We run parcel hubs and are equipping three of them with about 300 sorting robots each, plus spares. We need a battery-driven tilt-tray robot that takes one parcel from a loader, drives over a raised deck and tips the parcel into an opening. We run and repair the fleet ourselves.

1. Volume: 1,000 a year. Price aim: €2,500 each.
2. Parcels: boxes and film bags up to 5 kg and 350 × 250 mm, with friction up to 0.8. Loaders keep them within the tray's edges, but the weight may lie 50 mm off centre lengthwise and 100 mm sideways. They must stay on while braking.
3. Deck: square cells of 550 mm. The robot turns on the spot in its cell while neighbours do the same. Openings fill the next cell. Joints may be 2 mm out of level.
4. Each cell has a 30 mm floor code at its centre, which wheels must not wear.
5. Speed at least 1.8 m/s and acceleration 1.2 m/s², loaded. Tip and close within 2 s.
6. Loading height at most 260 mm. Mass at most 14 kg, so that one person can lift it.
7. Four hours per charge at an average draw of 55 W.
8. It must fit our docks: 24 V, 10 A, with sprung fingers 80 and 121 mm above the deck, 36 mm either side of the centre line. Each is 30 mm wide and 6 mm thick, reaches in 25 mm and presses with 5 N.
9. A stop button halts the loaded robot within 2 m. The deck is fenced, and nobody is within reach while trays move.
10. Cardboard dust, 5 to 40 °C, and nudges from other robots at 0.3 m/s.
11. With hand tools, a battery change takes 5 minutes and a wheel change 20.
12. The maker is a sheet-metal and machining shop that buys in mouldings. Moulds may cost €150,000 in all. There are no press tools for metal, and assembly is by hand.

**Design reasoning**

**What the cell and the parcel ask**

1. **Body.** A drum of 470 mm diameter turns in a 550 mm cell with 40 mm to spare all round. A rectangle of the same length and width would sweep a larger circle. Flat flanks 410 mm apart leave the tray room to swing out within the cell.

2. **Load cases.** I take the robot at 12 kg, so 17 kg loaded. The controller's ramps are 1.5 m/s². For a deck joint taken at speed I allow 500 N on any one wheel, three times the loaded weight (17 × 9.81 × 3). A 0.3 m/s nudge carries 0.8 J; stopped in about 5 mm, it peaks near 300 N.

**Getting the parcel past the wall**

3. **Tray, not belt.** A cross-belt would also unload sideways, but it adds a belt and rollers that wear, which the price and our buyer's repair bill don't favour. A tipping tray needs one hinge.

4. **Hinge near the flank.** With the hinge under the middle at the same height, a 60° tilt would take the tray's edge through the shell, to below deck level. At 150 mm from the middle and 122 mm up, the edge swings out to 252 mm. That is 47 mm past the flank and still inside the cell. The slope, carried on, meets the deck 50 mm inside the opening.

5. **60° tilt.** At a friction of 0.8 a bag slides at 4.6 m/s² (9.81 × (0.87 − 0.8 × 0.5)). At 45° it would manage only 1.4.

6. **Raised ends.** The tray's ends rise at 16°. Braking at 1.5 m/s² asks a friction of 0.15 (1.5 ÷ 9.81); a parcel with less slides until its leading edge has to climb the end.

7. **Crank, not a motor on the hinge.** A geared motor on the hinge could lift the load, but every parcel dropped on the tray would hammer its teeth. A crank of 40 mm throw and an 80 mm rocker stand at dead centre with the tray down, and two rubber buffers share the shock with the hinge.
   - Need: the parcel 100 mm off to the far side gives 12.3 N m at the hinge, and about 1.3 kg of tray and arms adds 1.9. The linkage passes at most 0.57 of that to the crank: 8.1 N m. This is an upper bound, since the lever shortens as the tray rises.
   - Available: 0.19 × 50 × 0.88 = 8.4 N m rated, 16.7 peak, from a 60 W motor with a 50:1 reducer.
   - The push rod sees about 210 N; its rod ends are rated at 6.8 kN.
   - A spring brake holds the crank without power.

8. **Hinge.** A stainless shaft turns in two flanged plastic bushes. The arms' slit hubs are clamped on it against a 0.4 mm feeler, so they absorb the frame's tolerances. Keys line them up.

**Keeping grip on an uneven deck**

9. **Two driven wheels in the middle, a caster at each end.** This turns on the spot without steering gear. Rigid casters would lift a drive wheel in a dip, so they are sprung.

10. **Both caster arms on one torsion bar.** Each spring gives 0.51 N/mm × 25 mm = 12.7 N. Through levers of 134 and 68 mm that is 25 N at each caster. With separate arms, braking (17 × 1.5 × 0.15 m ÷ 0.32 m = 12 N) would move each caster 6 mm, onto its stop. On one bar they rise together, but share a pitching load. Travel is 2.9 mm down and 5.3 up, against 2 mm asked.

11. **Casters 35 mm off the centre line.** An 18 mm tyre then passes 26 mm from the centre line, clear of a code that reaches 15 mm. The casters are rated at 40 kg (392 N), so the 500 N jolt is beyond them: casters for at least 51 kg must replace them, and the jolt is to be tested.

12. **Wheel drive.** 110 mm wheels at 3,000 ÷ 8 = 375 rpm give 2.16 m/s.
    - Need: 26 N to accelerate and about 3 N of rolling drag, or 0.8 N m a wheel.
    - Available: 0.32 × 8 × 0.95 = 2.4 N m rated, 5.3 peak. A 60 W motor would also do; the 100 W size is margin that a later cost review may take back.
    - The reducer's flange bearings are rated at 1.2 kN, against 500 N. A side load on the tread adds a tilting moment, which is to be tested.

13. **Reducer inside the wheel.** The dished rim puts the tread's middle 12 mm inboard of the output flange's face. A wheel mounted wholly outside that face would push each motor 28 mm inward, into the camera hood.

**A frame without press tools**

14. **Bent sheet, not castings.** A cast chassis would take a large share of the mould budget. A 3.42 mm base plate in 5052 carries everything. Two bulkheads hold crank and hinge, so the rod's force closes mostly within one sheet, and two board shelves tie them together. Milled 6061 is kept for the drive brackets, hinge blocks and tray arms.

15. **Moulds where they pay.** Shell, top cover, tray, camera hood, contact block and tread are moulded. A thermoformed shell has a cheaper tool, but its windows and service opening would be routed a thousand times a year.

16. **Knocks and dust.** Eight posts behind the skirt pass a nudge into the base plate. Foam under the skirt and raised lips round the cover's slots keep dust down; the robot stays open underneath.

**Power, stopping and leads**

17. **Battery.** 24 V and 10 Ah hold 240 Wh, with a 35 A fuse above the 31.5 A peak.

18. **Stop button.** It drops two relays in series, and one lays the drives across 4.7 Ω. The logic stays on. The main switch faces the deck, within a finger's reach under the skirt.

19. **Charging.** Two nickel-plated copper bars lie behind the rear slots at 80 and 121 mm. They are dead until the dock is sensed.

20. **Leads.** No cable crosses a joint. Power and signals pass the bulkheads through grommets with a 28 mm bore, which let finished leads through with their plugs on. On the control board each pin-out has its own pin count.

**Making**

- Laser-cut, and bent where needed: base plate, bulkheads, shelves, carrier, cheeks, strap, hatch, guard, switch plate, brackets. Bends need an inside radius of one thickness.
- Milled 6061: drive brackets and hinge blocks. Tray arms are laser-cut first, then machined, broached and slit.
- Turned: rims, shaft, push rod, posts, skirt stops, spring caps and ball spacers.
- Laser-cut, then drilled: C45 crank and 6061 caster arms. The torsion bar is sawn and drilled. The charging bars are laser-cut copper, and the caster springs are coiled.
- Moulded, with draft: shell (PC-ABS, two slides), cover, tray, hood, contact block; TPU tread over the rim.
- Die-cut: liner, foam. Boards: etched and reflowed.
- Bought: gearmotors, casters, bushes, rod ends, buffers, battery, camera, sensors, switches, connectors, fasteners.

**Assembly**

1. Press nuts, standoffs and dowels into the base plate; fit the camera unit.
2. Build both drive units on the bench and screw them down.
3. Fit range sensors, contacts, switch, power board and battery strap.
4. Build the tilt unit complete; fit the crank guard, then the unit.
5. Fit spring posts, caster arms, torsion bar and springs.
6. Lay and tie the leads; fit foam and skirt stops.
7. With the carrier on for trial, turn the push rod until it presses both buffers at dead centre, and lock it.
8. Fit shell, cover, carrier and tray. The battery goes in last, from below.

**Check against the brief**

- Price: not costed. Bent sheet, six moulds and standard gearmotors serve it. The mould budget isn't costed either; both need quotes before release.
- Parcel: the tray is 399 mm wide with 270 mm of level floor lengthwise, against 350 × 250; met. Staying on while braking: friction above 0.15 holds the parcel on the controller's ramps, but the stop button brakes harder at first. The raised ends resist a slide; to be tested.
- Turning in the cell: met, 470 mm in 550. Deck joints: met in travel, 2.9 mm against 2. Floor codes: met with the casters trailing, 26 mm against 15. One still swivelling after a reversal reaches 11 mm (35 − √(22² + 9²)); whether it settles before the code must be worked out.
- Speed: met, 2.16 m/s against 1.8. Acceleration: 1.5 m/s² by torque. A parcel 50 mm off lengthwise takes 8 N and braking 12 N of the caster's 25, which leaves 5 N for the robot's own imbalance; to be tested. The pack alone takes that (1.55 × 9.81 × 0.106 ÷ 0.32 = 5 N), so the centre of mass must be worked out, and the springs stiffened if the front doesn't balance it.
- Tip and close: 1.0 s at rated speed, plus ramps and any wait for the parcel to slide off; to be tested.
- Loading height: met, 236 mm against 260. Mass: about 12 kg by estimate, against 14; to be weighed.
- Running time: 240 ÷ 55 = 4.4 h if the draw holds; to be tested. Four hours take 220 Wh, so a pack aged below 92% misses: it must be larger, or be replaced by then.
- Dock: the bars lie at most 17 mm behind the shell's face, within the fingers' reach. Slots 9 mm high would leave a 6 mm finger only 1.5 mm above and below, less than a 2 mm deck joint. Those at the bars are 14 mm high, which leaves 4 mm: 2 for the joint, 1 for the robot's tolerances and 1 for the dock's. Even at a slot's edge the finger lies wholly on the 15 mm bar. The higher slots let in a little more dust. The dock's 1 mm is my assumption, so docking is to be tested, on worn treads too. The four fingers push with 20 N. Powered wheels hold that, but a robot that is off has only about 3 N of rolling drag and its gearmotors' friction. That friction is to be measured: if it holds less than 17 N, the robot needs a latch or a wheel brake. The pack's seven cells in series are full at 29.4 V: unless the buyer's 24 V docks reach that, the power board needs a step-up charger.
- Stop within 2 m: estimated at 1.6 m; to be tested.
- Nudges, dust and temperature: to be tested.
- Battery: four screws from below. Wheel: 14 screws to lift off tray, carrier, cover and shell, then six. Both times to be tested.

Trade-offs I accept: the gap that closes under the tray is unguarded and relies on the fence, with a crank torque limit as backup. Parcels much further off than 50 mm make the body lean on the caster stops. The hatch screws hang 15 mm above the deck.

design.py (build123d, millimetres) builds the pieces and their assembly, and ends with product, the parts list, where each made piece names the folder of its shop programs. Part 1 of 3:

FILE: design.py
"""Tilt-tray parcel sorting robot: two driven wheels, two sprung casters, and a tray that a crank tips over the right flank.

The origin is on the deck under the middle of the axle. The front looks to -y, the left flank to +x.
"""

import functools
import math

from build123d import *


# ---- Shell: a drum with two flat flanks, whose top edge rises to a hump at each end
BODY_R, HALF_WIDTH, BLEND_R = 235, 205, 80
SKIRT_Z, DECK_Z, HUMP_Z = 30, 186, 214
HUMP_FOOT_Y, HUMP_TOP_Y, HUMP_R = 160, 196, 25
SHOULDER_R, DRAFT = 14, 1.5
WALL = 3
BUTTON_Z, RANGE_ZS, RANGE_WINDOW_D = 165, (124, 71), 19
BUTTON_HOLE_D, BUTTON_SEAT_D, BUTTON_SEAT_Y, BUTTON_PAD_Y = 16.2, 20, 231, 227.8  # flat seats for head and nut
SLOT_X, SLOT_ZS, SLOT_L, SLOT_HS = 36, (121, 80, 39), 50, (14, 14, 9)  # the dock's fingers, 6 thick, enter the upper two with 4 to spare above and below

# ---- Top cover
COVER_L, COVER_W, COVER_R, COVER_T, COVER_GAP = 358, 250, 30, 2.5, 0.5
LEDGE_W, EAR_R = 9, 8  # the shell's ledge under the cover
COVER_SCREWS = [(x, y) for x in (-170, 170) for y in (-45, 45)]
TONGUE_L = 20  # one ear is so much longer: on a shell that is turned round it lands on a buffer
ARM_SLOT_X, ARM_SLOT_W, ROD_SLOT_X, ROD_SLOT_Y = (-165, 3), 18, -40, -105
LIP_W, LIP_H, COVER_RIB_H, COVER_RIB_XS, COVER_RIB_YS = 2, 2.5, 5, (20, 75, 130), (-112, -30, 30, 112)
RIB_T, RIB_DRAFT, ROOT_R = 1.8, 0.5, 0.8

# ---- Tray: a trough with a hanging lip, stiffened by beads that run down its slope
TRAY_INSET, TRAY_GAP, TRAY_LAP, TRAY_DRAFT, TRAY_EDGE_R = 4, 1.5, 4, 3, 8
TRAY_Z, TRAY_END_Z, TRAY_FLAT_Y, TRAY_DISH_R = 214, 236, 146, 80
BEAD_L, BEAD_W, BEAD_H, BEAD_PITCH, BEADS, BEAD_TAPER = 330, 14, 3.2, 44, 6, 35
TRAY_RIB_Z, TRAY_RIB_XS, TRAY_RIB_YS = 202, (-150, -100, -50, 0, 50, 100, 150), (-132, -88, -44, 0, 44, 88, 132)
TRAY_SCREWS = [(x, y) for x in (-100, 100) for y in (-88, 88)]
WELL_D = 12
LINER_T, LINER_INSET, LINER_W, LINER_R = 0.5, 22, 262, 20

# ---- Chassis
BASE_Z, BASE_T, BASE_INSET = 25, 3.42, 1  # the plate's top face
EDGE_BREAK = 0.4  # on both faces of the base plate, by whose rim and windows the robot is lifted
SEAL_W, SEAL_T, SEAL_GAP = 8, 8, 3  # foam, which the skirt squeezes to 5 against dust and rattle; the robot is open underneath
STOP_D, STOP_STEM_D, STOP_STEM_H, STOP_H, STOP_LEAD, STOP_GAP = 22, 11, 10, 18, 3, 1.5  # posts behind the skirt
STOP_FLANK_Y, STOP_ANGLE = 75, 30
SHEET, THIN = 2.28, 1.52  # gauges; bends have one thickness as their inside radius
M3_HOLE, M4_HOLE, M5_HOLE, M6_HOLE, M8_HOLE = 3.4, 4.5, 5.5, 6.6, 8.4
CLINCH_M4_HOLE, CLINCH_M5_HOLE, STANDOFF_HOLE, STANDOFF_L = 5.4, 6.4, 4.2, 10
PILOT_D, PILOT_DRAFT, BOSS_D = 2.4, 0.7, 6.5  # for 2.9 tapping screws
WHEEL_NOTCH_X, WHEEL_NOTCH_W = 140, 104  # open to the flank, so that a wheel pulls straight off
VENT_XS, VENT_L, VENT_W = (-30, -15, 15, 30), 50, 6  # under the power board
BULKHEAD_Y, BULKHEAD_T, BULKHEAD_X, BULKHEAD_TOP, BULKHEAD_KNEE = 60, 3.42, 180, 171, ((128, 34), 95)  # inner faces
FOOT_X, FOOT_W, FOOT_SCREW_XS, FOOT_SCREW_Y = 118, 24, (-105, 0, 105), 46.5
TAB_XS, TAB_W = ((-180, -158), (136, 180)), 30
BULKHEAD_WINDOWS = [(-105, 138, 40, 36), (-52, 59, 70, 18), (52, 59, 70, 18)]  # x, z, width, height
MOTOR_NOTCH = (70, 28)  # in the rear bulkhead, open at the top: its width, and its depth under the tilt motor's axis
POWER_WAY, SIGNAL_WAY, WAY_D, WAY_BORE = (116, 146), (70, 146), 35, 28  # every plug passes these grommets on its finished lead
SHELF_X, SHELF_Z, SHELF_L, SHELF_FLANGE = 94, 94, 88, 22  # the motors' and the camera's leads rise in the open between the two shelves
SHELF_SCREW_XS, SHELF_SCREW_Z, SHELF_NOTCH_Y = (-24, 32), 80, 53
TIE_XS, TIE_HOLE_Z, TIE_HOLE_D, TIE_W, TIE_T, LOOM_W, LOOM_H = (-72, -30, 28), 42, 5, 3.6, 1.2, 3.2, 7.4  # the switch's lead along the front bulkhead
BRAKE_TIE = (62, 110)  # a tie through two holes holds the brake's lead on the front bulkhead, out of the crank's reach
GUARD_X, GUARD_Y, GUARD_TOP, GUARD_FOOT, GUARD_SCREW_XS, GUARD_SCREW_Y = (-90, 34), -105, 176, 24, (-75, 15), -91

# ---- Drive unit, along the axle from the wheel's middle plane outward
WHEEL_D, WHEEL_W, TRACK, TREAD_EDGE_R, TREAD_CROWN = 110, 32, 320, 3, 0.5
AXLE_Z = WHEEL_D / 2
RIM_D, RIM_RECESS_D, RIM_WEB_T, RIM_ROOT, RIM_HOLE_PCD, RIM_HOLE_D = 98, 88, 4, 2, 63, 16
RIM_WEB_Z = WHEEL_W / 2 - RIM_WEB_T
RIM_GROOVE_Z, RIM_GROOVE_W, RIM_GROOVE_DEPTH = 7, 4, 0.6  # the tread keys into two grooves
BRACKET_T, BRACKET_W, BRACKET_FOOT_H, BRACKET_CROWN = 12, 110, 18, 34
BRACKET_SCREW_YS, BRACKET_DOWEL_Y, DOWEL_D, DOWEL_L, DOWEL_DEPTH = (-49, -38, 38, 49), 29, 4, 8, 6
DOWEL_SEAT_D, DOWEL_HOLE_D, DOWEL_SLOT_L = DOWEL_D - 0.03, DOWEL_D + 0.02, 6  # pressed into the base plate; a hole and a slot in the bracket
COUNTERBORE_D, COUNTERBORE_DEPTH = 8, 5
SLIP, CHAMFER = 0.04, 0.5  # play of a slip fit, and the lead-in on every seat

# ---- Servo motors (40 mm flange: pilot 30, bolt circle 46, shaft 8) and size 48 planetary reducers, whose output flange has its own bearings
MOTOR_SIDE, MOTOR_PILOT, MOTOR_PCD, MOTOR_SHAFT, MOTOR_SHAFT_L, MOTOR_FLANGE_T = 40, 30, 46, 8, 22, 5
WHEEL_MOTOR_L, TILT_MOTOR_L, BRAKE_L, ENCODER_L, OUTLET_H = 70, 54, 30, 16, 5  # the tilt motor's brake adds to its length
REDUCER_D, REDUCER_SIDE, REDUCER_FLANGE_T, REDUCER_PCD, ADAPTER_T, REDUCER_TAP_L = 48, 54, 11, 60, 10, 8.5
OUTPUT_D, OUTPUT_T, OUTPUT_PROUD, OUTPUT_PCD, OUTPUT_SCREWS, OUTPUT_PILOT, OUTPUT_PILOT_L = 40, 10, 2, 30, 6, 16, 3
HUB_D, HUB_L, HUB_DEPTH, HUB_SLIT, COLLAR_D, COLLAR_L = 19, 24, 3, 1, 24, 7  # the slit hub that clamps the motor's shaft, from the motor's face
HUB_SCREW_X, HUB_SCREW_SEAT, ACCESS_D, ACCESS_CAP_D, ACCESS_CAP_L = 7, 3.5, 6, 7, 5  # its screw is driven through a capped hole in the housing
HUB_SCREW_Z, ADAPTER_SIDE = HUB_DEPTH + COLLAR_L / 2, REDUCER_D + 1
WHEEL_NOSE, WHEEL_BACK, WHEEL_RATIO = 50, REDUCER_FLANGE_T, 8  # from the mounting face to the output's and to the motor's
TILT_NOSE, TILT_BACK, TILT_RATIO = 15, 52, 50
REDUCER_Z = RIM_WEB_Z - WHEEL_NOSE
BRACKET_X = TRACK / 2 + REDUCER_Z + BRACKET_T / 2

# ---- Tilt linkage: the crank stands at dead centre with the tray down
HINGE_X, HINGE_Z, TILT = -150, 122, 60  # a plain hinge, on which the tray clears the shoulder
ROCKER, ROCKER_ANGLE, ROD_L = 80, 30, 120
THROW = ROCKER * math.sin(math.radians(TILT / 2))
ROD_ANGLE = ROCKER_ANGLE + TILT / 2 + 90
BLOCK_T, BLOCK_R, BLOCK_EAR_R, BLOCK_SCREW_Z, BLOCK_SPIGOT_D, BLOCK_SPIGOT_L = 7, 13, 6, 18, 18, 2
BUSH_OD, BUSH_L, BUSH_FLANGE_D, BUSH_FLANGE_T, BUSH_LEAD = 12, 10, 18, 1, 0.3
SHAFT_D, HINGE_BAR_D, HINGE_END, END_PLAY = 10, 12.7, 2, 0.4  # each arm is clamped against a feeler, wherever the stack of sheets puts it
KEY_W, KEY_L, KEY_SEAT, KEY_ROOM = 3, 10, 1.8, 1.4  # DIN 6885 A 3 x 3
CLAMP_L, CLAMP_SCREW_X, CLAMP_SLIT = 18, -12, 1.5  # the arms' slit hubs carry the torque, and the keys line them up
ARM_T, ARM_HUB_R, ARM_W, ARM_HEAD_X, ARM_HEAD_H, ARM_SCREW_XS = 12.7, 13, 20, (76, 148), 18, (88, 112, 136)
OUTER_Y = BULKHEAD_Y + BULKHEAD_T
ARM_IN_Y = OUTER_Y + BLOCK_T + BUSH_FLANGE_T + END_PLAY
ARM_Y, ARM_OUT_Y = ARM_IN_Y + ARM_T / 2, ARM_IN_Y + ARM_T
CRANK_T, CRANK_HUB_R, CRANK_TIP_R, CRANK_SINK = 9.53, 22, 7, 4.4  # the screws' heads lie under the rod's path
PIN_D, PIN_GRIP, BALL_W, BALL_SPACER_D, BALL_SPACER_BORE = 6, 12, 9, 9, 6.1  # M6 screws clamp each ball on its spacer
ROD_Y = -(ARM_OUT_Y + PIN_GRIP - BALL_W / 2)
ROD_END_H, ROD_D, ROD_ENGAGED, ROD_NUT_H, TOMMY_D = 30, 7.938, 9, 3, 3
ROD_THREAD_D, ROD_THREAD_L, ROD_TIP, ROD_RELIEF_D, ROD_RELIEF_L = 6, 16, 0.7, 4.4, 2.5
CARRIER_X, CARRIER_W, CARRIER_FLANGE, CARRIER_SLOT_L = (-112, 162), 230, 14, 8.5  # slots take up the spacing of the arms
CARRIER_WINDOWS = [(-55, 0, 84, 116), (60, 0, 116, 116)]  # x, y, length, width
CARRIER_Z = TRAY_RIB_Z - SHEET
BUFFER_X, BUFFER_Y, BUFFER_D, BUFFER_H = 147, 45, 20, 20
TAB_Z = DECK_Z - COVER_T - WALL
PROX_R, PROX_D, PROX_L, PROX_GAP = 48, 8, 30, 1  # home and full-tilt sensors look at the crank's solid tip

# ---- Casters, beside the floor codes. Their two sprung arms are bolted to one torsion bar, so they rise together over a dip, but not one
# against the other: the body keeps level, and the drive wheels keep their loads, through the controller's ramps of 1.5 m/s2
CASTER_X, CASTER_Y = -35, 160
CASTER_D, CASTER_W, CASTER_H, CASTER_TRAIL, CASTER_HEAD_D, CASTER_STEM_L = 50, 18, 72, 22, 36, 20
CASTER_WINDOW_D, CASTER_WINDOW_SHIFT = 108, 1  # clears the swivelled tyre at both stops
SWING_L, SWING_T, SWING_W, SWING_BOSS_R, SWING_HOLE_D = 68, 6.35, 22, 17, 10.5  # pivot to caster
SWING_ROOT_W, SWING_ROOT_YS, SWING_SCREW_YS = 18, (-38, -2), (-30, -10)  # from the caster's line
TORSION_SIDE, TORSION_L, TORSION_WAY = 11.112, 336, 21
PIVOT_D, PIVOT_PIN_L, PIVOT_DEPTH, PIVOT_BUSH_OD, PIVOT_PLAY = 6, 16, 10, 8, 0.5
PIVOT_SEAT_D, PIVOT_RISE = PIVOT_D - 0.03, SWING_T + TORSION_SIDE / 2
CHEEK_L, CHEEK_FOOT, CHEEK_SCREW_X, CHEEK_SCREW_Y = 28, 25, 6.5, 17.5
CHEEK_Y = TORSION_L / 2 + PIVOT_PLAY + BUSH_FLANGE_T + BASE_T
SPRING_ARM, SPRING_OD, SPRING_WIRE, SPRING_COILS, SPRING_L, SPRING_FREE = 134, 16, 1.2, 11, 33, 58  # 50 N on the two casters together
POST_D, POST_STEM_D, DROOP, BUMP = 14.287, 8, 6, 11
CAP_D, CAP_T, CAP_SLEEVE_D = 19, 3, 13

# ---- Battery, switch, camera, range sensors and charging contacts
BATTERY_AT, BATTERY_L, BATTERY_W, BATTERY_H, BATTERY_PLAY = (100, 106), 134, 74, 70, 1.5  # it drops out through the base plate
HATCH, HATCH_R, HATCH_PITCH, HATCH_NOTCH_W = (166, 88), 12, (152, 54), 13
FUSE_AT, FUSE_L, FUSE_W, FUSE_H, FUSE_HOLDER = (-42, -26), 19, 5, 12, (24, 10, 8)  # ATO blade fuse, in the pack's lid
PAD_T, PAD_SQUEEZED, PAD_L, PAD_W = 3, 2, 120, 30
STRAP_W, STRAP_FOOT, STRAP_SCREW_X, STRAP_TAB, STRAP_PLAY = 30, 19, 80, 16, 0.5
STRAP_H = BATTERY_H + 2 * PAD_SQUEEZED - BASE_T
SWITCH_R, SWITCH_ANGLE = 198, 218  # a finger reaches it under the skirt of the standing robot
SWITCH_CUT, SWITCH_WINDOW, SWITCH_PLATE, SWITCH_SCREW_X = (28.5, 22), (38, 30), (72, 38), 28
HOOD_SIDE, HOOD_H, HOOD_WALL, HOOD_TAPER, HOOD_R = 74, 47, 2, 10, 12
HOOD_SCREWS = [(x, y) for x in (-43, 43) for y in (-28, 28)]
HOOD_BOSS_H, LAMP_BOSS_H, LAMP_WAY, LAMP_WAY_D = 9, 3, (20, 0), 8  # the lamp's lead passes the roof with its plug on
CAMERA_SIDE, CAMERA_H, CAMERA_PITCH, LENS_D, LENS_L = 32, 16, 24, 14, 12
RANGE_D, RANGE_L, RANGE_FACE_Y, RANGE_BRACKET_Y = 18, 40, -227, -213  # M18 x 1 barrels
RANGE_BRACKET_W, RANGE_FOOT, RANGE_FOOT_X, RANGE_KNEES, RANGE_SCREW_XS, RANGE_SCREW_Y = 34, 22, (14, 54), (14, 32, 60), (24, 44), -200
BAR_L, BAR_W, BAR_T, STUD_D, STUD_L, STUD_NUT_H, RING_T = 126, 15, 1.9, 4, 12, 2.2, 0.8
CONTACT_Y, CONTACT_T, CONTACT_RIM, CONTACT_BOSS_H, CONTACT_SCREW_X, CONTACT_SCREW_Z = 212, 3, 1.5, 8, 56, 10
CONTACT_Z, CONTACT_PITCH = (SLOT_ZS[0] + SLOT_ZS[1]) / 2, SLOT_ZS[0] - SLOT_ZS[1]
STAND_X, STAND_KNEE_Z, STAND_WINDOW, STAND_FOOT, STAND_SCREW_XS, STAND_SCREW_Y = (-66, 18, 80), 60, (90, 58), 22, (30, 70), 190

# ---- Boards: size, mounting pitch, and each socket's kind, place and turn
PCB_T, PCB_R, PCB_HOLE = 1.6, 3, 3.2
SOLDER_PINS = {"Main": (7.2, 4.5), "Power": (5, 1.8)}  # pitch and hole of an XT60 and an XT30
SMALL_PCB, SMALL_PITCH, SHELF_BOARD_Y = (80, 50), (72, 42), 30
POWER_PCB, POWER_PITCH, POWER_AT = (130, 80), (122, 72), (104, -108)
LAMP_PCB, LAMP_HOLE = 48, 16
SERVO_SOCKETS = {"phases": ("Phase", -33, 0, 90), "encoder": ("Wide", -19, -20, 0), "supply": ("Power", 35, 0, 90),
                 "bus in": ("Signal", 12, -20, 0), "bus out": ("Signal", 25, -20, 0)}
# on the control board each pin-out has a pin count of its own, so that no lead fits a socket where it does harm
CONTROL_SOCKETS = {"home": ("Three-way", -35, 6, 90), "camera": ("Five-way", -35, -6, 90), "lamp": ("Two-way", -27, 20, 0),
                   "battery": ("Six-way", -15, 20, 0), "range high": ("Three-way", -2, 20, 0), "range low": ("Three-way", 10, 20, 0),
                   "tipped": ("Three-way", -26, -20, 0), "link": ("Link", -8, -20, 0), "bus": ("Signal", 9, -20, 0)}
POWER_SOCKETS = {"battery": ("Main", 58, 15, 270), "charger": ("Power", 59, -14, 270), "left": ("Power", -24, 13, 270),
                 "tilt": ("Power", -36, 13, 270), "right": ("Power", -48, 13, 270), "brake": ("Signal", -60, 20, 90),
                 "switch": ("Signal", -60, -2, 90), "link": ("Link", -40, -34, 0), "stop": ("Signal", -17, -34, 0)}
PACK_SOCKETS = {"power": ("Main", 48, -26, 0), "data": ("Six-way", 25, -26, 0)}  # on the battery's lid
# length, width and height of the socket, and how far its plug stands above it: XT60, XT30, MSTB 5.08, and PH with 4, 8, 10, 2, 3, 5 and 6 ways
CONNECTORS = {"Main": (15.6, 8.2, 12, 12), "Power": (10.2, 5.2, 9, 9), "Phase": (17.2, 8.6, 12, 10),
              "Signal": (9.9, 4.5, 6, 3), "Wide": (17.9, 4.5, 6, 3), "Link": (21.9, 4.5, 6, 3),
              "Two-way": (5.9, 4.5, 6, 3), "Three-way": (7.9, 4.5, 6, 3), "Five-way": (11.9, 4.5, 6, 3), "Six-way": (13.9, 4.5, 6, 3)}

UP, DOWN = (Align.CENTER, Align.CENTER, Align.MIN), (Align.CENTER, Align.CENTER, Align.MAX)
FAR = 300  # beyond every piece


def polar(r, angle, about=(0, 0)):
    return about[0] + r * math.cos(math.radians(angle)), about[1] + r * math.sin(math.radians(angle))


ROCKER_PIN = polar(ROCKER, ROCKER_ANGLE, (HINGE_X, HINGE_Z))
CRANK_PIN = polar(-ROD_L, ROD_ANGLE, ROCKER_PIN)
CRANK_AXIS = polar(THROW, ROD_ANGLE, CRANK_PIN)
PROX_PLACES = [polar(r, ROD_ANGLE, CRANK_AXIS) for r in (-PROX_R, PROX_R)]


def corners(pitch_x, pitch_y):
    return [(sx * pitch_x / 2, sy * pitch_y / 2) for sx in (-1, 1) for sy in (-1, 1)]


def diagonal(pcd):
    return [polar(pcd / 2, a) for a in (45, 135, 225, 315)]


def span(x0, x1, y0, y1, r=0):
    """A rectangle between two pairs of edges."""
    with BuildSketch() as s, Locations(((x0 + x1) / 2, (y0 + y1) / 2)):
        RectangleRounded(abs(x1 - x0), abs(y1 - y0), r) if r else Rectangle(abs(x1 - x0), abs(y1 - y0))
    return s.sketch


def outline(*points, rounds=(), chamfers=()):
    """A polygon; rounds and chamfers are (size, index, index, ...)."""
    with BuildSketch() as s:
        area = sum(a[0] * b[1] - b[0] * a[1] for a, b in zip(points, points[1:] + points[:1]))
        Polygon(*(points if area > 0 else points[::-1]), align=None)
        for blend, groups in ((fillet, rounds), (chamfer, chamfers)):
            for size, *which in groups:
                blend([s.vertices().sort_by_distance((*points[k], 0))[0] for k in which], size)
    return s.sketch


def bent(t, *points):
    """The section of a sheet bent at right angles: one face runs through the points, and the metal lies to its left."""
    ways = [(Vector(b) - Vector(a)).normalized() for a, b in zip(points, points[1:])]
    lefts = [Vector(-w.Y, w.X) * t for w in ways]
    shifts = [lefts[0], *(a + b for a, b in zip(lefts, lefts[1:])), lefts[-1]]
    other = [(p[0] + s.X, p[1] + s.Y) for p, s in zip(points, shifts)]
    last = 2 * len(points) - 1
    pairs = [(k, last - k) if a.cross(b).Z > 0 else (last - k, k) for k, (a, b) in enumerate(zip(ways, ways[1:]), 1)]
    return outline(*points, *other[::-1], rounds=[(t, *(p[1] for p in pairs)), (2 * t, *(p[0] for p in pairs))])


def keyed_bore():
    """A 10 H7 bore with a DIN 6885 keyway toward +x."""
    with BuildSketch() as s:
        Circle(SHAFT_D / 2)
        add(span(0, SHAFT_D / 2 + KEY_ROOM, -KEY_W / 2, KEY_W / 2))
    return s.sketch


def roots(part, z):
    """The edges along which ribs, lips and bosses rise from the faces at level z."""
    faces = [f for f in part.faces().filter_by(Plane.XY) if abs(f.center().Z - z) < 1e-6]
    rim = max(faces, key=lambda f: f.bounding_box().diagonal).outer_wire().edges()
    return [e for f in faces for e in f.edges() if e not in rim]


# ======================================================================== Skin


def plan(inset):
    with BuildSketch() as s:
        Circle(BODY_R - inset)
        Rectangle(2 * (HALF_WIDTH - inset), 2 * FAR, mode=Mode.INTERSECT)
        fillet(s.vertices().filter_by(lambda v: abs(v.Y) > 1), BLEND_R - inset)
    return s.sketch


def trough(rows, radius):
    """All that lies under a profile (y, z) that is mirrored about the axle and runs from flank to flank."""
    points = [(-y, z) for y, z in rows[::-1]] + rows
    with BuildPart() as p:
        with BuildSketch(Plane.YZ):
            add(outline(*points, (rows[-1][0], -FAR), (-rows[-1][0], -FAR), rounds=[(radius, *range(1, len(points) - 1))]))
        extrude(amount=FAR, both=True)
    return p.part


@functools.cache
def saddle(lift=0, shift=0):
    return trough([(HUMP_FOOT_Y + shift, DECK_Z + lift), (HUMP_TOP_Y + shift, HUMP_Z + lift), (FAR, HUMP_Z + lift)], HUMP_R)


@functools.cache
def dish(lift=0):
    slope = (TRAY_END_Z - TRAY_Z) / (BODY_R - TRAY_INSET - TRAY_EDGE_R - TRAY_FLAT_Y)
    return trough([(TRAY_FLAT_Y, TRAY_Z + lift), (FAR, TRAY_Z + lift + slope * (FAR - TRAY_FLAT_Y))], TRAY_DISH_R - lift)


def drum(inset, z, draft, top, edge_r):
    """A drafted drum on the robot's plan, cut off by a trough, with its top edge rounded."""
    with BuildPart() as p:
        with BuildSketch(Plane.XY.offset(z)):
            add(plan(inset))
        extrude(amount=FAR - z, taper=draft)
        add(top, mode=Mode.INTERSECT)
        walls = [e for f in p.faces() if abs(f.normal_at().Z) < 0.1 for e in f.edges()]
        roof = [e for f in p.faces() if f.normal_at().Z > 0.5 for e in f.edges()]
        fillet([e for e in walls if any(e.is_same(r) for r in roof)], edge_r)
    return p.part


@functools.cache
def shell_room():
    return drum(WALL, SKIRT_Z, DRAFT, saddle(-WALL, WALL / 3), SHOULDER_R - WALL)


def end_windows(end):
    """What is cut through the front (-1) or the rear (1) wall."""
    with BuildPart() as p:
        with BuildSketch(Plane.XZ.offset(-end * (BODY_R - 25))):
            if end < 0:
                with Locations(*[(0, z) for z in RANGE_ZS]):
                    Circle(RANGE_WINDOW_D / 2)
                with Locations((0, BUTTON_Z)):
                    Circle(BUTTON_HOLE_D / 2)
            else:
                for z, height in zip(SLOT_ZS, SLOT_HS):
                    with Locations((-SLOT_X, z), (SLOT_X, z)):
                        SlotOverall(SLOT_L, height)
        extrude(amount=-end * (FAR - BODY_R))
        if end < 0:
            with BuildSketch(Plane.XZ.offset(BUTTON_SEAT_Y)), Locations((0, BUTTON_Z)):
                Circle(BUTTON_SEAT_D / 2)
            extrude(amount=FAR - 25 - BUTTON_SEAT_Y)
    return p.part


def button_pad():
    """A flat inside the front wall, for the button's nut; it runs up into the shoulder, so that the core draws."""
    with BuildPart() as p:
        with BuildSketch(Plane.YZ):
            add(outline((-BUTTON_PAD_Y, BUTTON_Z - 12), (-BUTTON_PAD_Y, BUTTON_Z + 12), (-BUTTON_PAD_Y + 0.7, BUTTON_Z + 39),
                        (-BUTTON_PAD_Y - 1.5, BUTTON_Z + 39), (-BUTTON_PAD_Y - 1.5, BUTTON_Z - 12)))
        extrude(amount=12, both=True)
    return p.part


@functools.cache
def make_shell():
    with BuildPart() as p:
        add(drum(0, SKIRT_Z, DRAFT, saddle(), SHOULDER_R))
        add(shell_room(), mode=Mode.SUBTRACT)
        with BuildSketch(Plane.XY.offset(DECK_Z - 1)):  # ledge for the cover
            RectangleRounded(COVER_L + 2 * WALL, COVER_W + 2 * WALL, COVER_R + WALL)
        extrude(amount=TAB_Z - DECK_Z + 1, taper=DRAFT)
        with BuildSketch(Plane.XY.offset(DECK_Z - COVER_T)):
            RectangleRounded(COVER_L + 2 * COVER_GAP, COVER_W + 2 * COVER_GAP, COVER_R + COVER_GAP)
        extrude(amount=WALL, taper=-DRAFT, mode=Mode.SUBTRACT)
        with BuildSketch(Plane.XY.offset(TAB_Z)):  # service opening, with an ear for each screw
            RectangleRounded(COVER_L - 2 * LEDGE_W, COVER_W - 2 * LEDGE_W, COVER_R - LEDGE_W)
            with Locations(*COVER_SCREWS):
                Circle(EAR_R, mode=Mode.SUBTRACT)
            with Locations((COVER_SCREWS[1][0] + TONGUE_L / 2, COVER_SCREWS[1][1])):
                SlotCenterToCenter(TONGUE_L, 2 * EAR_R, mode=Mode.SUBTRACT)
            with Locations(*COVER_SCREWS):
                Circle(M5_HOLE / 2)
        extrude(amount=WALL, mode=Mode.SUBTRACT)
        add(button_pad())
        for end in (-1, 1):
            add(end_windows(end), mode=Mode.SUBTRACT)
    return p.part


def arm_slots(grow=0):
    x0, x1 = ARM_SLOT_X[0] - grow, ARM_SLOT_X[1] + grow
    near, far = ARM_Y - ARM_SLOT_W / 2 - grow, ARM_Y + ARM_SLOT_W / 2 + grow
    with BuildSketch() as s:
        add(span(x0, x1, near, far, 4 + grow))
        add(outline((x0, -near), (x0, ROD_SLOT_Y - grow), (ROD_SLOT_X + grow, ROD_SLOT_Y - grow), (ROD_SLOT_X + grow, -far), (x1, -far), (x1, -near),
                    rounds=[(4 + grow, 0, 1, 2, 4, 5), (6 - grow, 3)]))
    return s.sketch


def make_top_cover():
    """Its underside lies on z = 0."""
    with BuildPart() as p:
        with BuildSketch():
            RectangleRounded(COVER_L, COVER_W, COVER_R)
        extrude(amount=COVER_T, taper=DRAFT)
        with BuildSketch(Plane.XY.offset(COVER_T)):  # raised lips keep dirt out of the slots
            add(arm_slots(LIP_W))
        extrude(amount=LIP_H, taper=DRAFT)
        with BuildSketch():
            for y in COVER_RIB_YS:
                add(span(-COVER_RIB_XS[-1] - 3, COVER_RIB_XS[-1] + 3, y - RIB_T / 2, y + RIB_T / 2))
        extrude(amount=-COVER_RIB_H, taper=RIB_DRAFT)
        with BuildSketch():
            for x in COVER_RIB_XS:
                add(span(x - RIB_T / 2, x + RIB_T / 2, COVER_RIB_YS[0], COVER_RIB_YS[-1]))
                add(span(-x - RIB_T / 2, -x + RIB_T / 2, -BULKHEAD_Y, BULKHEAD_Y))
        extrude(amount=-COVER_RIB_H, taper=RIB_DRAFT)
        fillet(roots(p.part, 0) + roots(p.part, COVER_T), ROOT_R)
        with BuildSketch():
            add(arm_slots())
        extrude(amount=COVER_T + LIP_H, taper=-DRAFT, mode=Mode.SUBTRACT)
        with Locations(*COVER_SCREWS):
            Hole(M5_HOLE / 2)
        with Locations((BUFFER_X, -BUFFER_Y), (BUFFER_X, BUFFER_Y)):
            Hole(BUFFER_D / 2 + 1.5)
    return p.part


@functools.cache
def make_tray():
    """The gap that closes under it has no guard: the robots run on a fenced deck."""
    lip_z, under = DECK_Z + TRAY_GAP, TRAY_Z - WALL
    with BuildPart() as p:
        add(drum(TRAY_INSET, lip_z - 1, TRAY_DRAFT, dish(), TRAY_EDGE_R))
        add(drum(TRAY_INSET + WALL, lip_z - 1, TRAY_DRAFT, dish(-WALL), TRAY_EDGE_R - WALL), mode=Mode.SUBTRACT)
        add(saddle(TRAY_GAP, TRAY_LAP), mode=Mode.SUBTRACT)  # the lip follows the shell's humps
        with BuildSketch(Plane.XY.offset(TRAY_Z)), GridLocations(0, BEAD_PITCH, 1, BEADS):
            SlotOverall(BEAD_L, BEAD_W)
        extrude(amount=BEAD_H, taper=BEAD_TAPER)
        with BuildSketch(Plane.XY.offset(under)), GridLocations(0, BEAD_PITCH, 1, BEADS):
            SlotOverall(BEAD_L - WALL, BEAD_W - WALL)
        extrude(amount=WALL - 0.4, taper=BEAD_TAPER, mode=Mode.SUBTRACT)
        with BuildSketch(Plane.XY.offset(TRAY_Z - 0.2)), Locations(*[(x, 0) for x in TRAY_RIB_XS]):
            Rectangle(RIB_T, 2 * TRAY_RIB_YS[-1])
        extrude(amount=TRAY_RIB_Z - TRAY_Z + 0.2, taper=RIB_DRAFT)
        with BuildSketch(Plane.XY.offset(TRAY_Z - 0.2)), Locations(*[(0, y) for y in TRAY_RIB_YS]):
            Rectangle(2 * TRAY_RIB_XS[-1] + 50, RIB_T)
        extrude(amount=TRAY_RIB_Z - TRAY_Z + 0.2, taper=RIB_DRAFT)
        with BuildSketch(Plane.XY.offset(under)), Locations(*TRAY_SCREWS):  # wells sink the screws under the parcel
            Circle(WELL_D / 2 + WALL - 0.5)
        extrude(amount=TRAY_RIB_Z - under, taper=TRAY_DRAFT)
        with BuildSketch(Plane.XY.offset(TRAY_Z)), Locations(*TRAY_SCREWS):
            Circle(WELL_D / 2)
        extrude(amount=TRAY_RIB_Z + WALL - TRAY_Z, taper=TRAY_DRAFT, mode=Mode.SUBTRACT)
        with Locations(*[(x, y, TRAY_Z) for x, y in TRAY_SCREWS]):
            Hole(M5_HOLE / 2)
    return p.part


def make_tray_liner():
    with BuildPart() as p:
        with BuildSketch():
            RectangleRounded(2 * (HALF_WIDTH - LINER_INSET), LINER_W, LINER_R)
            with GridLocations(0, BEAD_PITCH, 1, BEADS):
                SlotOverall(BEAD_L + 1, BEAD_W + 1, mode=Mode.SUBTRACT)
            with Locations(*TRAY_SCREWS):
                Circle(WELL_D / 2, mode=Mode.SUBTRACT)
        extrude(amount=LINER_T)
    return p.part


def make_skirt_seal():
    """It runs round one end, from wheel to wheel."""
    with BuildPart() as p:
        with BuildSketch():
            add(plan(BASE_INSET))
            add(plan(BASE_INSET + SEAL_W), mode=Mode.SUBTRACT)
            add(span(-FAR, FAR, WHEEL_NOTCH_W / 2 + SEAL_GAP, FAR), mode=Mode.INTERSECT)
        extrude(amount=SEAL_T)
    return p.part


# ======================================================================== Chassis

PIVOT_X, POST_X = CASTER_X - SWING_L, CASTER_X - SWING_L + SPRING_ARM
PIVOT = (PIVOT_X, CASTER_H + PIVOT_RISE)
SPRING_POSTS = [(POST_X, -CASTER_Y), (POST_X, CASTER_Y)]
FOOT_SCREWS = [(x, s * FOOT_SCREW_Y) for s in (-1, 1) for x in FOOT_SCREW_XS]
BRACKET_SCREWS = [(s * BRACKET_X, y) for s in (1, -1) for y in BRACKET_SCREW_YS]
DOWELS = [(s * BRACKET_X, y) for s in (1, -1) for y in (-BRACKET_DOWEL_Y, BRACKET_DOWEL_Y)]
CHEEK_SCREWS = [(PIVOT_X + x, s * (CHEEK_Y - CHEEK_SCREW_Y)) for s in (-1, 1) for x in (-CHEEK_SCREW_X, CHEEK_SCREW_X)]
RANGE_SCREWS = [(x, RANGE_SCREW_Y) for x in RANGE_SCREW_XS]
STAND_SCREWS = [(x, STAND_SCREW_Y) for x in STAND_SCREW_XS]
STRAP_SCREWS = [(BATTERY_AT[0] + x, BATTERY_AT[1]) for x in (-STRAP_SCREW_X, STRAP_SCREW_X)]
HATCH_SCREWS = [(BATTERY_AT[0] + x, BATTERY_AT[1] + y) for x, y in corners(*HATCH_PITCH)]
SWITCH_AT, SWITCH_TURN = polar(SWITCH_R, SWITCH_ANGLE), SWITCH_ANGLE + 90
SWITCH_SCREWS = [polar(r, SWITCH_TURN, SWITCH_AT) for r in (-SWITCH_SCREW_X, SWITCH_SCREW_X)]
BASE_SCREWS = RANGE_SCREWS + STAND_SCREWS + STRAP_SCREWS + SWITCH_SCREWS
GUARD_SCREWS = [(x, GUARD_SCREW_Y) for x in GUARD_SCREW_XS]
STOP_INSET = WALL + STOP_GAP + STOP_D / 2
SKIRT_STOPS = corners(2 * (HALF_WIDTH - STOP_INSET), 2 * STOP_FLANK_Y) + corners(*polar(2 * (BODY_R - STOP_INSET), 90 - STOP_ANGLE))
SMALL_HOLES, POWER_HOLES = corners(*SMALL_PITCH), corners(*POWER_PITCH) + [(0, -POWER_PITCH[1] / 2), (0, POWER_PITCH[1] / 2)]
POWER_POSTS = [(POWER_AT[0] + x, POWER_AT[1] + y) for x, y in POWER_HOLES]
SHELF_POSTS = [(x, y + s * SHELF_BOARD_Y) for s in (-1, 1) for x, y in SMALL_HOLES]
SHELF_SCREWS = [(s * (SHELF_X + x), SHELF_SCREW_Z) for s in (1, -1) for x in SHELF_SCREW_XS]


def base_outline():
    """The rim of the base plate, with its notches, windows and vents."""
    with BuildSketch() as blank:
        add(plan(BASE_INSET))
        for s in (-1, 1):
            add(span(s * WHEEL_NOTCH_X, s * FAR, -WHEEL_NOTCH_W / 2, WHEEL_NOTCH_W / 2, 5), mode=Mode.SUBTRACT)
            with Locations((CASTER_X + CASTER_WINDOW_SHIFT, s * CASTER_Y)):
                Circle(CASTER_WINDOW_D / 2, mode=Mode.SUBTRACT)
        fillet(blank.vertices().filter_by(lambda v: abs(v.X) > HALF_WIDTH - WALL and abs(v.Y) < WHEEL_NOTCH_W / 2 + 1), SEAL_GAP)
        RectangleRounded(HOOD_SIDE - 2 * HOOD_WALL, HOOD_SIDE - 2 * HOOD_WALL, HOOD_R - HOOD_WALL, mode=Mode.SUBTRACT)
        with Locations(BATTERY_AT):
            RectangleRounded(BATTERY_L + 2 * BATTERY_PLAY, BATTERY_W + 2 * BATTERY_PLAY, 5, mode=Mode.SUBTRACT)
        with Locations(SWITCH_AT):
            RectangleRounded(*SWITCH_WINDOW, 3, rotation=SWITCH_TURN, mode=Mode.SUBTRACT)
        with Locations(*[(POWER_AT[0] + x, POWER_AT[1]) for x in VENT_XS]):
            SlotOverall(VENT_L, VENT_W, rotation=90, mode=Mode.SUBTRACT)
    return blank.sketch


def make_base_plate(edge_break=EDGE_BREAK):
    """Its top face lies on z = 0. The holes keep square edges, which the clinch nuts need."""
    with BuildPart() as p:
        with BuildSketch():
            add(base_outline())
        extrude(amount=-BASE_T)
        if edge_break:
            chamfer(p.edges().filter_by(Plane.XY), edge_break)
        for places, d in ((FOOT_SCREWS + BRACKET_SCREWS + GUARD_SCREWS + CHEEK_SCREWS + SKIRT_STOPS + SPRING_POSTS, M5_HOLE),
                          (BASE_SCREWS + HATCH_SCREWS, CLINCH_M5_HOLE), (POWER_POSTS, STANDOFF_HOLE), (HOOD_SCREWS, M3_HOLE), (DOWELS, DOWEL_SEAT_D)):
            with Locations(*places):
                Hole(d / 2)
    return p.part


def make_battery_hatch():
    """Carries the pack; it is notched for the nuts of the strap."""
    with BuildPart() as p:
        with BuildSketch() as blank:
            RectangleRounded(*HATCH, HATCH_R)
            for s in (-1, 1):
                add(span(s * (STRAP_SCREW_X - HATCH_NOTCH_W / 2), s * FAR, -HATCH_NOTCH_W / 2, HATCH_NOTCH_W / 2, 4), mode=Mode.SUBTRACT)
            fillet(blank.vertices().filter_by(lambda v: abs(v.X) > STRAP_SCREW_X and abs(v.Y) < HATCH_NOTCH_W), 2)
        extrude(amount=BASE_T)
        with GridLocations(*HATCH_PITCH, 2, 2):
            Hole(M5_HOLE / 2)
    return p.part


def bulkhead(side):
    """The front (-1) or rear (1) wall of the tilt frame, where it stands in the robot."""
    (knee_x, knee_z), waist_z = BULKHEAD_KNEE
    section = [(side * (OUTER_Y - FOOT_W), BASE_Z), (side * OUTER_Y, BASE_Z), (side * OUTER_Y, TAB_Z), (side * (OUTER_Y - TAB_W), TAB_Z)]
    with BuildPart() as p:
        with BuildSketch(Plane.YZ):
            add(bent(BULKHEAD_T, *section[::side]))
        extrude(amount=BULKHEAD_X, both=True)
        with BuildSketch(Plane.XZ):
            add(outline((-FOOT_X, 0), (FOOT_X, 0), (FOOT_X, knee_z), (knee_x, knee_z), (BULKHEAD_X, waist_z), (BULKHEAD_X, FAR),
                        (TAB_XS[1][0], FAR), (TAB_XS[1][0], BULKHEAD_TOP), (TAB_XS[0][1], BULKHEAD_TOP), (TAB_XS[0][1], FAR),
                        (-BULKHEAD_X, FAR), (-BULKHEAD_X, waist_z), (-knee_x, knee_z), (-FOOT_X, knee_z), rounds=[(2, 2, 7, 8, 13), (10, 3, 4, 11, 12)]))
        extrude(amount=FAR, both=True, mode=Mode.INTERSECT)
        with BuildSketch(Plane.XZ.offset(-side * BULKHEAD_Y)):
            for x, z, w, h in BULKHEAD_WINDOWS + [(*PIVOT, TORSION_WAY, TORSION_WAY)]:
                with Locations((x, z)):
                    RectangleRounded(w, h, 6)
            with Locations(POWER_WAY, *[SIGNAL_WAY] * (side < 0)):
                Circle(WAY_D / 2)
            with Locations(*SHELF_SCREWS, *[(HINGE_X, HINGE_Z + z) for z in (-BLOCK_SCREW_Z, BLOCK_SCREW_Z)]):
                Circle(M4_HOLE / 2)
            with Locations((HINGE_X, HINGE_Z)):
                Circle(BLOCK_SPIGOT_D / 2 + 0.1)
            if side < 0:
                with Locations(CRANK_AXIS):  # the reducer's barrel and bolt circle
                    Circle(REDUCER_D / 2 + 0.1)
                    with Locations(*diagonal(REDUCER_PCD)):
                        Circle(M4_HOLE / 2)
                with Locations(*PROX_PLACES):
                    Circle(M8_HOLE / 2)
                with Locations(*[(x, TIE_HOLE_Z) for x in TIE_XS]):  # each tie goes through its hole and the window above
                    Circle(TIE_HOLE_D / 2)
                with Locations(BRAKE_TIE), GridLocations(LOOM_H + TIE_T, 0, 2, 1):
                    Circle(TIE_HOLE_D / 2)
            else:
                add(span(CRANK_AXIS[0] - MOTOR_NOTCH[0] / 2, CRANK_AXIS[0] + MOTOR_NOTCH[0] / 2, CRANK_AXIS[1] - MOTOR_NOTCH[1], FAR, 8))
        extrude(amount=-side * BULKHEAD_T, mode=Mode.SUBTRACT)
        with Locations(*[(x, y, BASE_Z + BULKHEAD_T) for x, y in FOOT_SCREWS], *[(x, y, TAB_Z) for x, y in COVER_SCREWS]):
            Hole(CLINCH_M5_HOLE / 2, BULKHEAD_T)
        with Locations((BUFFER_X, side * BUFFER_Y, TAB_Z)):
            Hole(M6_HOLE / 2, BULKHEAD_T)
    return p.part


def make_front_bulkhead():
    return bulkhead(-1)


def make_rear_bulkhead():
    return bulkhead(1)


def make_board_shelf():
    """Ties the bulkheads together, and is notched for the torsion bar; its top face lies on z = 0."""
    notch = -PIVOT_X - SHELF_X
    with BuildPart() as p:
        with BuildSketch(Plane.YZ):
            add(bent(THIN, (BULKHEAD_Y, -SHELF_FLANGE), (BULKHEAD_Y, 0), (-BULKHEAD_Y, 0), (-BULKHEAD_Y, -SHELF_FLANGE)))
        extrude(amount=SHELF_L / 2, both=True)
        with BuildSketch():
            for s in (-1, 1):
                add(span(notch - TORSION_WAY / 2, notch + TORSION_WAY / 2, s * SHELF_NOTCH_Y, s * FAR, 3))
        extrude(amount=-SHELF_FLANGE, mode=Mode.SUBTRACT)
        with Locations(*SHELF_POSTS):
            Hole(STANDOFF_HOLE / 2, THIN)
        with Locations(Plane.XZ), Locations(*[(x, SHELF_SCREW_Z - SHELF_Z) for x in SHELF_SCREW_XS]):
            Hole(CLINCH_M4_HOLE / 2)
    return p.part


def make_crank_guard():
    """Keeps a finger that comes through the front caster's window from the crank; its foot lies on z = 0."""
    with BuildPart() as p:
        with BuildSketch(Plane.YZ.offset(GUARD_X[0])):
            add(bent(SHEET, (GUARD_Y, GUARD_TOP - BASE_Z), (GUARD_Y, 0), (GUARD_Y + GUARD_FOOT, 0)))
        extrude(amount=GUARD_X[1] - GUARD_X[0])
        fillet(p.edges().filter_by(Axis.Y).group_by(Axis.Z)[-1], 10)
        with Locations(*GUARD_SCREWS):
            Hole(CLINCH_M5_HOLE / 2)
    return p.part


def top_hat(t, half, height, foot):
    """A bridge that is half wide inside, from its middle, and height high inside."""
    return bent(t, (-half - foot, 0), (-half, 0), (-half, height), (half, height), (half, 0), (half + foot, 0))


def make_caster_arm():
    """It lies flat under the torsion bar, which runs along x = 0."""
    root, half, tip, (near, far) = SWING_ROOT_W / 2, SWING_W / 2, SPRING_ARM + SWING_W / 2, SWING_ROOT_YS
    with BuildPart() as p:
        with BuildSketch():
            add(outline((-root, near), (root, near), (SWING_L + 2 * SWING_BOSS_R, -half), (tip, -half), (tip, half), (SWING_L - SWING_BOSS_R, half), (root, far), (-root, far),
                        rounds=[(4, 0, 7), (20, 1, 2, 6), (half - 1, 3, 4)]))
            with Locations((SWING_L, 0)):
                Circle(SWING_BOSS_R)
        extrude(amount=SWING_T)
        for places, d in (([(SWING_L, 0)], M8_HOLE), ([(SPRING_ARM, 0)], SWING_HOLE_D), ([(0, y) for y in SWING_SCREW_YS], 4)):  # the last are M4
            with Locations(*places):
                Hole(d / 2)
    return p.part


SWING_SCREWS = [(0, s * (CASTER_Y + y)) for s in (-1, 1) for y in SWING_SCREW_YS]


def make_torsion_bar():
    """It lies along y, and turns on a pin in each end."""
    with BuildPart() as p:
        Box(TORSION_SIDE, TORSION_L, TORSION_SIDE)
        with Locations(*SWING_SCREWS):
            Hole(M4_HOLE / 2)
        with Locations(Plane.XZ.offset(TORSION_L / 2), Plane.ZX.offset(TORSION_L / 2)):
            add(blind_hole(PIVOT_SEAT_D, PIVOT_DEPTH, PIVOT_D - 0.2, PIVOT_DEPTH + 0.5), mode=Mode.SUBTRACT)
            Cone(PIVOT_SEAT_D / 2, PIVOT_SEAT_D / 2 + CHAMFER, CHAMFER, align=DOWN, mode=Mode.SUBTRACT)
    return p.part


def make_caster_cheek():
    """Carries one end of the torsion bar; its origin is under its outer face."""
    pivot = PIVOT[1] - BASE_Z
    with BuildPart() as p:
        with BuildSketch(Plane.YZ):
            add(bent(BASE_T, (-CHEEK_FOOT, 0), (0, 0), (0, pivot + 12)))
        extrude(amount=CHEEK_L / 2, both=True)
        fillet(p.edges().filter_by(Axis.Y).group_by(Axis.Z)[-1], 10)
        with Locations((-CHEEK_SCREW_X, -CHEEK_SCREW_Y), (CHEEK_SCREW_X, -CHEEK_SCREW_Y)):
            Hole(CLINCH_M5_HOLE / 2)
        with Locations(Plane.XZ), Locations((0, pivot)):
            Hole(PIVOT_BUSH_OD / 2)
    return p.part


POST_STEP, POST_H = CASTER_H - DROOP - BASE_Z, CASTER_H + SWING_T + SPRING_L - BASE_Z
TAP_L, TAP_DRILL_L = 10, 14  # blind M4 and M5 holes


def blind_hole(d, depth, drill, drilled):
    """The room of a tapped or reamed hole, down from z = 0, with its drill's point."""
    with BuildPart() as p:
        with BuildSketch(Plane.XZ):
            add(outline((0, 0), (d / 2, 0), (d / 2, -depth), (drill / 2, -depth), (drill / 2, -drilled), (0, -drilled - 0.3 * drill)))
        revolve(axis=Axis.Z)
    return p.part


def tapped(d, pitch):
    return blind_hole(d, TAP_L, d - pitch, TAP_DRILL_L)


def make_spring_post():
    """Its step is the arm's droop stop."""
    with BuildPart() as p:
        with BuildSketch(Plane.XZ):
            add(outline((0, 0), (POST_D / 2, 0), (POST_D / 2, POST_STEP), (POST_STEM_D / 2 - SLIP, POST_STEP), (POST_STEM_D / 2 - SLIP, POST_H), (0, POST_H), chamfers=[(CHAMFER, 1, 4)]))
        revolve(axis=Axis.Z)
        with Locations((0, 0, POST_H)):
            add(tapped(4, 0.7), mode=Mode.SUBTRACT)
        with Locations(Rot(180, 0, 0)):
            add(tapped(5, 0.8), mode=Mode.SUBTRACT)
    return p.part


def make_skirt_stop():
    """Its head reaches over the foam and takes a knock on the skirt into the base plate; its cone guides the shell down."""
    with BuildPart() as p:
        with BuildSketch(Plane.XZ):
            add(outline((0, 0), (STOP_STEM_D / 2, 0), (STOP_STEM_D / 2, STOP_STEM_H), (STOP_D / 2, STOP_STEM_H), (STOP_D / 2, STOP_H), (0, STOP_H), chamfers=[(STOP_LEAD, 4)]))
        revolve(axis=Axis.Z)
        with Locations(Rot(180, 0, 0)):
            add(tapped(5, 0.8), mode=Mode.SUBTRACT)
    return p.part


def make_spring_cap():
    """The spring bears on z = 0; the sleeve guides it and is the arm's bump stop."""
    end, bore = BUMP - SPRING_L, POST_STEM_D / 2
    with BuildPart() as p:
        with BuildSketch(Plane.XZ):
            add(outline((M4_HOLE / 2, CAP_T), (CAP_D / 2, CAP_T), (CAP_D / 2, 0), (CAP_SLEEVE_D / 2, 0), (CAP_SLEEVE_D / 2, end), (bore, end), (bore, 0), (M4_HOLE / 2, 0)))
        revolve(axis=Axis.Z)
    return p.part


def ring(outer, inner, length):
    with BuildPart() as p:
        Cylinder(outer / 2, length, align=UP)
        Hole(inner / 2)
    return p.part


def make_caster_spring():
    return ring(SPRING_OD, SPRING_OD - 2 * SPRING_WIRE, SPRING_L)


def make_battery_strap():
    """A cage over the base plate's window, into which the hatch presses the pack."""
    half, height, side = BATTERY_L / 2 + STRAP_PLAY, STRAP_H, BATTERY_W / 2 + STRAP_PLAY
    with BuildPart() as p:
        with BuildSketch(Plane.XZ):
            add(top_hat(SHEET, half, height, STRAP_FOOT))
        extrude(amount=STRAP_W / 2, both=True)
        with BuildSketch(Plane.YZ):  # two tabs keep the pack from sliding out sideways
            add(bent(SHEET, (-side, height - STRAP_TAB), (-side, height), (side, height), (side, height - STRAP_TAB)))
        extrude(amount=STRAP_W / 2, both=True)
        with GridLocations(2 * STRAP_SCREW_X, 0, 2, 1):
            Hole(M5_HOLE / 2)
    return p.part


def make_battery_pad():
    with BuildPart() as p:
        with BuildSketch():
            RectangleRounded(PAD_L, PAD_W, 4)
        extrude(amount=PAD_T)
    return p.part


def make_switch_plate():
    with BuildPart() as p:
        with BuildSketch():
            RectangleRounded(*SWITCH_PLATE, 5)
            Rectangle(*SWITCH_CUT, mode=Mode.SUBTRACT)  # snap-in cut-out of a 31 x 25 rocker switch
        extrude(amount=SHEET)
        with GridLocations(2 * SWITCH_SCREW_X, 0, 2, 1):
            Hole(M5_HOLE / 2)
    return p.part

def make_sensor_bracket():
    """Its origin is under the upright's rear face; its foot stands beside the front caster's window."""
    half, top, (near, far), (low, middle, high) = RANGE_BRACKET_W / 2, RANGE_ZS[0] - BASE_Z + RANGE_BRACKET_W / 2, RANGE_FOOT_X, RANGE_KNEES
    with BuildPart() as p:
        with BuildSketch(Plane.YZ):
            add(bent(SHEET, (-SHEET, top), (-SHEET, 0), (RANGE_FOOT, 0)))
        extrude(amount=FAR, both=True)
        with BuildSketch(Plane.XZ):
            add(outline((near, 0), (far, 0), (far, low), (half, high), (half, top), (-half, top), (-half, middle), (near, low), rounds=[(8, 2, 3, 6, 7), (12, 4, 5)]))
        extrude(amount=FAR, both=True, mode=Mode.INTERSECT)
        with Locations(*[(x, y - RANGE_BRACKET_Y) for x, y in RANGE_SCREWS]):
            Hole(M5_HOLE / 2)
        with Locations(Plane.XZ), Locations(*[(0, z - BASE_Z) for z in RANGE_ZS]):
            Hole(RANGE_D / 2 + 0.25)
    return p.part


STAND_Y = CONTACT_Y - CONTACT_BOSS_H
CONTACT_SCREWS = corners(2 * CONTACT_SCREW_X, 2 * CONTACT_SCREW_Z)


def make_contact_stand():
    """Its origin is under the face that the contact block is screwed to; the rear caster swings past its waist."""
    (left, waist, right), middle = STAND_X, CONTACT_Z - BASE_Z
    knee, top = STAND_KNEE_Z - BASE_Z, middle + STAND_WINDOW[1] / 2 + 10
    with BuildPart() as p:
        with BuildSketch(Plane.YZ):
            add(bent(SHEET, (-STAND_FOOT, 0), (0, 0), (0, top)))
        extrude(amount=FAR, both=True)
        with BuildSketch(Plane.XZ):
            add(outline((right, 0), (waist, 0), (waist, knee), (left, knee), (left, top), (right, top), rounds=[(8, 2, 3, 4, 5)]))
        extrude(amount=FAR, both=True, mode=Mode.INTERSECT)
        with BuildSketch(Plane.XZ), Locations((0, middle)):
            RectangleRounded(*STAND_WINDOW, 6)
            with Locations(*CONTACT_SCREWS):
                Circle(M3_HOLE / 2)
        extrude(amount=SHEET, mode=Mode.SUBTRACT)
        with Locations(*[(x, y - STAND_Y) for x, y in STAND_SCREWS]):
            Hole(M5_HOLE / 2)
    return p.part


def make_contact_block():
    """Its back lies on z = 0, and the two bars lie in pockets of its face."""
    length, width = BAR_L + 6, CONTACT_PITCH + BAR_W + 6
    with BuildPart() as p:
        with BuildSketch():
            RectangleRounded(length, width, 5)
        extrude(amount=CONTACT_T, taper=DRAFT)
        with BuildSketch(Plane.XY.offset(CONTACT_T)), GridLocations(0, CONTACT_PITCH, 1, 2):
            RectangleRounded(length - 1, BAR_W + 5, 4.5)
        extrude(amount=CONTACT_RIM, taper=DRAFT)
        with BuildSketch(Plane.XY.offset(CONTACT_T)), GridLocations(0, CONTACT_PITCH, 1, 2):
            RectangleRounded(BAR_L + 0.5, BAR_W + 0.5, 2)
        extrude(amount=CONTACT_RIM, taper=-DRAFT, mode=Mode.SUBTRACT)
        with BuildSketch(), Locations(*CONTACT_SCREWS):
            Circle(BOSS_D / 2)
        extrude(amount=-CONTACT_BOSS_H, taper=DRAFT)
        fillet(roots(p.part, 0), ROOT_R)
        with BuildSketch(Plane.XY.offset(-CONTACT_BOSS_H)), Locations(*CONTACT_SCREWS):
            Circle(PILOT_D / 2)
        extrude(amount=CONTACT_BOSS_H + 0.5, taper=PILOT_DRAFT, mode=Mode.SUBTRACT)
        with GridLocations(0, CONTACT_PITCH, 1, 2):
            Hole(M4_HOLE / 2)
    return p.part


def make_charging_bar():
    with BuildPart() as p:
        with BuildSketch():
            RectangleRounded(BAR_L, BAR_W, 2)
        extrude(amount=BAR_T)
        Hole(STUD_D / 2)  # for a self-clinching M4 stud
    return p.part


def make_camera_hood():
    """Shuts stray light out of the code camera's view; its flange lies on z = 0."""
    roof = HOOD_H - HOOD_WALL
    with BuildPart() as p:
        with BuildSketch():
            RectangleRounded(2 * HOOD_SCREWS[-1][0] + 12, HOOD_SIDE + 3, 6)
        extrude(amount=HOOD_WALL, taper=DRAFT)
        with BuildSketch():
            RectangleRounded(HOOD_SIDE, HOOD_SIDE, HOOD_R)
        extrude(amount=HOOD_H, taper=HOOD_TAPER)
        with BuildSketch(), Locations(*HOOD_SCREWS):
            Circle(BOSS_D / 2)
        extrude(amount=HOOD_BOSS_H, taper=DRAFT)
        fillet(roots(p.part, HOOD_WALL), ROOT_R)
        with BuildSketch():
            RectangleRounded(HOOD_SIDE - 2 * HOOD_WALL, HOOD_SIDE - 2 * HOOD_WALL, HOOD_R - HOOD_WALL)
        extrude(amount=roof, taper=HOOD_TAPER, mode=Mode.SUBTRACT)
        with BuildSketch(Plane.XY.offset(roof)), GridLocations(CAMERA_PITCH, CAMERA_PITCH, 2, 2):
            Circle(BOSS_D / 2)
        extrude(amount=-LAMP_BOSS_H, taper=DRAFT)
        fillet(p.edges().filter_by(Plane.XY).filter_by_position(Axis.Z, roof - 0.1, roof + 0.1), ROOT_R)
        with BuildSketch(), Locations(*HOOD_SCREWS):
            Circle(PILOT_D / 2)
        extrude(amount=HOOD_BOSS_H - 1.5, taper=PILOT_DRAFT, mode=Mode.SUBTRACT)
        with GridLocations(CAMERA_PITCH, CAMERA_PITCH, 2, 2):
            Hole(M3_HOLE / 2)
        Hole(LENS_D / 2 + 0.15)
        with Locations(LAMP_WAY):
            Hole(LAMP_WAY_D / 2)
    return p.part


def board(size, holes, sockets=()):
    with BuildPart() as p:
        with BuildSketch():
            RectangleRounded(*size, PCB_R)
        extrude(amount=PCB_T)
        with Locations(*holes):
            Hole(PCB_HOLE / 2)
        for kind, x, y, turn in sockets:
            if kind in SOLDER_PINS:
                pitch, hole = SOLDER_PINS[kind]
                with Locations(Location((x, y), turn)), GridLocations(pitch, 0, 2, 1):
                    Hole(hole / 2)
    return p.part


def make_servo_board():
    return board(SMALL_PCB, SMALL_HOLES, SERVO_SOCKETS.values())


def make_control_board():
    return board(SMALL_PCB, SMALL_HOLES)


def make_power_board():
    return board(POWER_PCB, POWER_HOLES, POWER_SOCKETS.values())


def make_lamp_board():
    with BuildPart() as p:
        add(board((LAMP_PCB, LAMP_PCB), corners(CAMERA_PITCH, CAMERA_PITCH)))
        Hole(LAMP_HOLE / 2)
    return p.part


# ======================================================================== Drive unit

OUTPUT_BOLTS = [polar(OUTPUT_PCD / 2, 360 / OUTPUT_SCREWS * (k + 0.5)) for k in range(OUTPUT_SCREWS)]
RIM_HOLES = [polar(RIM_HOLE_PCD / 2, 360 / OUTPUT_SCREWS * k) for k in range(OUTPUT_SCREWS)]
REDUCER_BOLTS = diagonal(REDUCER_PCD)


def make_drive_bracket():
    """About the axle, with y up; the reducer's flange seats on z = 0."""
    foot, half = BASE_Z - AXLE_Z, BRACKET_W / 2
    with BuildPart() as p:
        with BuildSketch():
            add(outline((-half, foot), (half, foot), (half, foot + BRACKET_FOOT_H), (BRACKET_CROWN, foot + BRACKET_FOOT_H), (BRACKET_CROWN, BRACKET_CROWN),
                        (-BRACKET_CROWN, BRACKET_CROWN), (-BRACKET_CROWN, foot + BRACKET_FOOT_H), (-half, foot + BRACKET_FOOT_H),
                        rounds=[(1, 0, 1), (3, 2, 7), (7, 3, 6), (20, 4, 5)]))
        extrude(amount=-BRACKET_T)
        CounterSinkHole(REDUCER_D / 2, REDUCER_D / 2 + CHAMFER, counter_sink_angle=90)
        with Locations(Plane.XY.offset(-BRACKET_T).reverse()), Locations(*REDUCER_BOLTS):
            CounterBoreHole(M4_HOLE / 2, COUNTERBORE_D / 2, COUNTERBORE_DEPTH)
        with Locations(Plane.XZ.offset(-foot)):
            with Locations(*[(y, -BRACKET_T / 2) for y in BRACKET_SCREW_YS]):
                add(tapped(5, 0.8), mode=Mode.SUBTRACT)
            with Locations((-BRACKET_DOWEL_Y, -BRACKET_T / 2)):
                add(blind_hole(DOWEL_HOLE_D, DOWEL_DEPTH, DOWEL_D - 0.2, DOWEL_DEPTH + 0.6), mode=Mode.SUBTRACT)
                Cone(DOWEL_HOLE_D / 2, DOWEL_HOLE_D / 2 + CHAMFER, CHAMFER, align=DOWN, mode=Mode.SUBTRACT)
        for lead, depth, taper in ((0, DOWEL_DEPTH, 0), (CHAMFER, CHAMFER, 45)):  # the second dowel only sets the toe, in a slot
            with BuildSketch(Plane.XZ.offset(-foot)), Locations((BRACKET_DOWEL_Y, -BRACKET_T / 2)):
                SlotOverall(DOWEL_SLOT_L + 2 * lead, DOWEL_HOLE_D + 2 * lead)
            extrude(amount=-depth, taper=taper, mode=Mode.SUBTRACT)
    return p.part
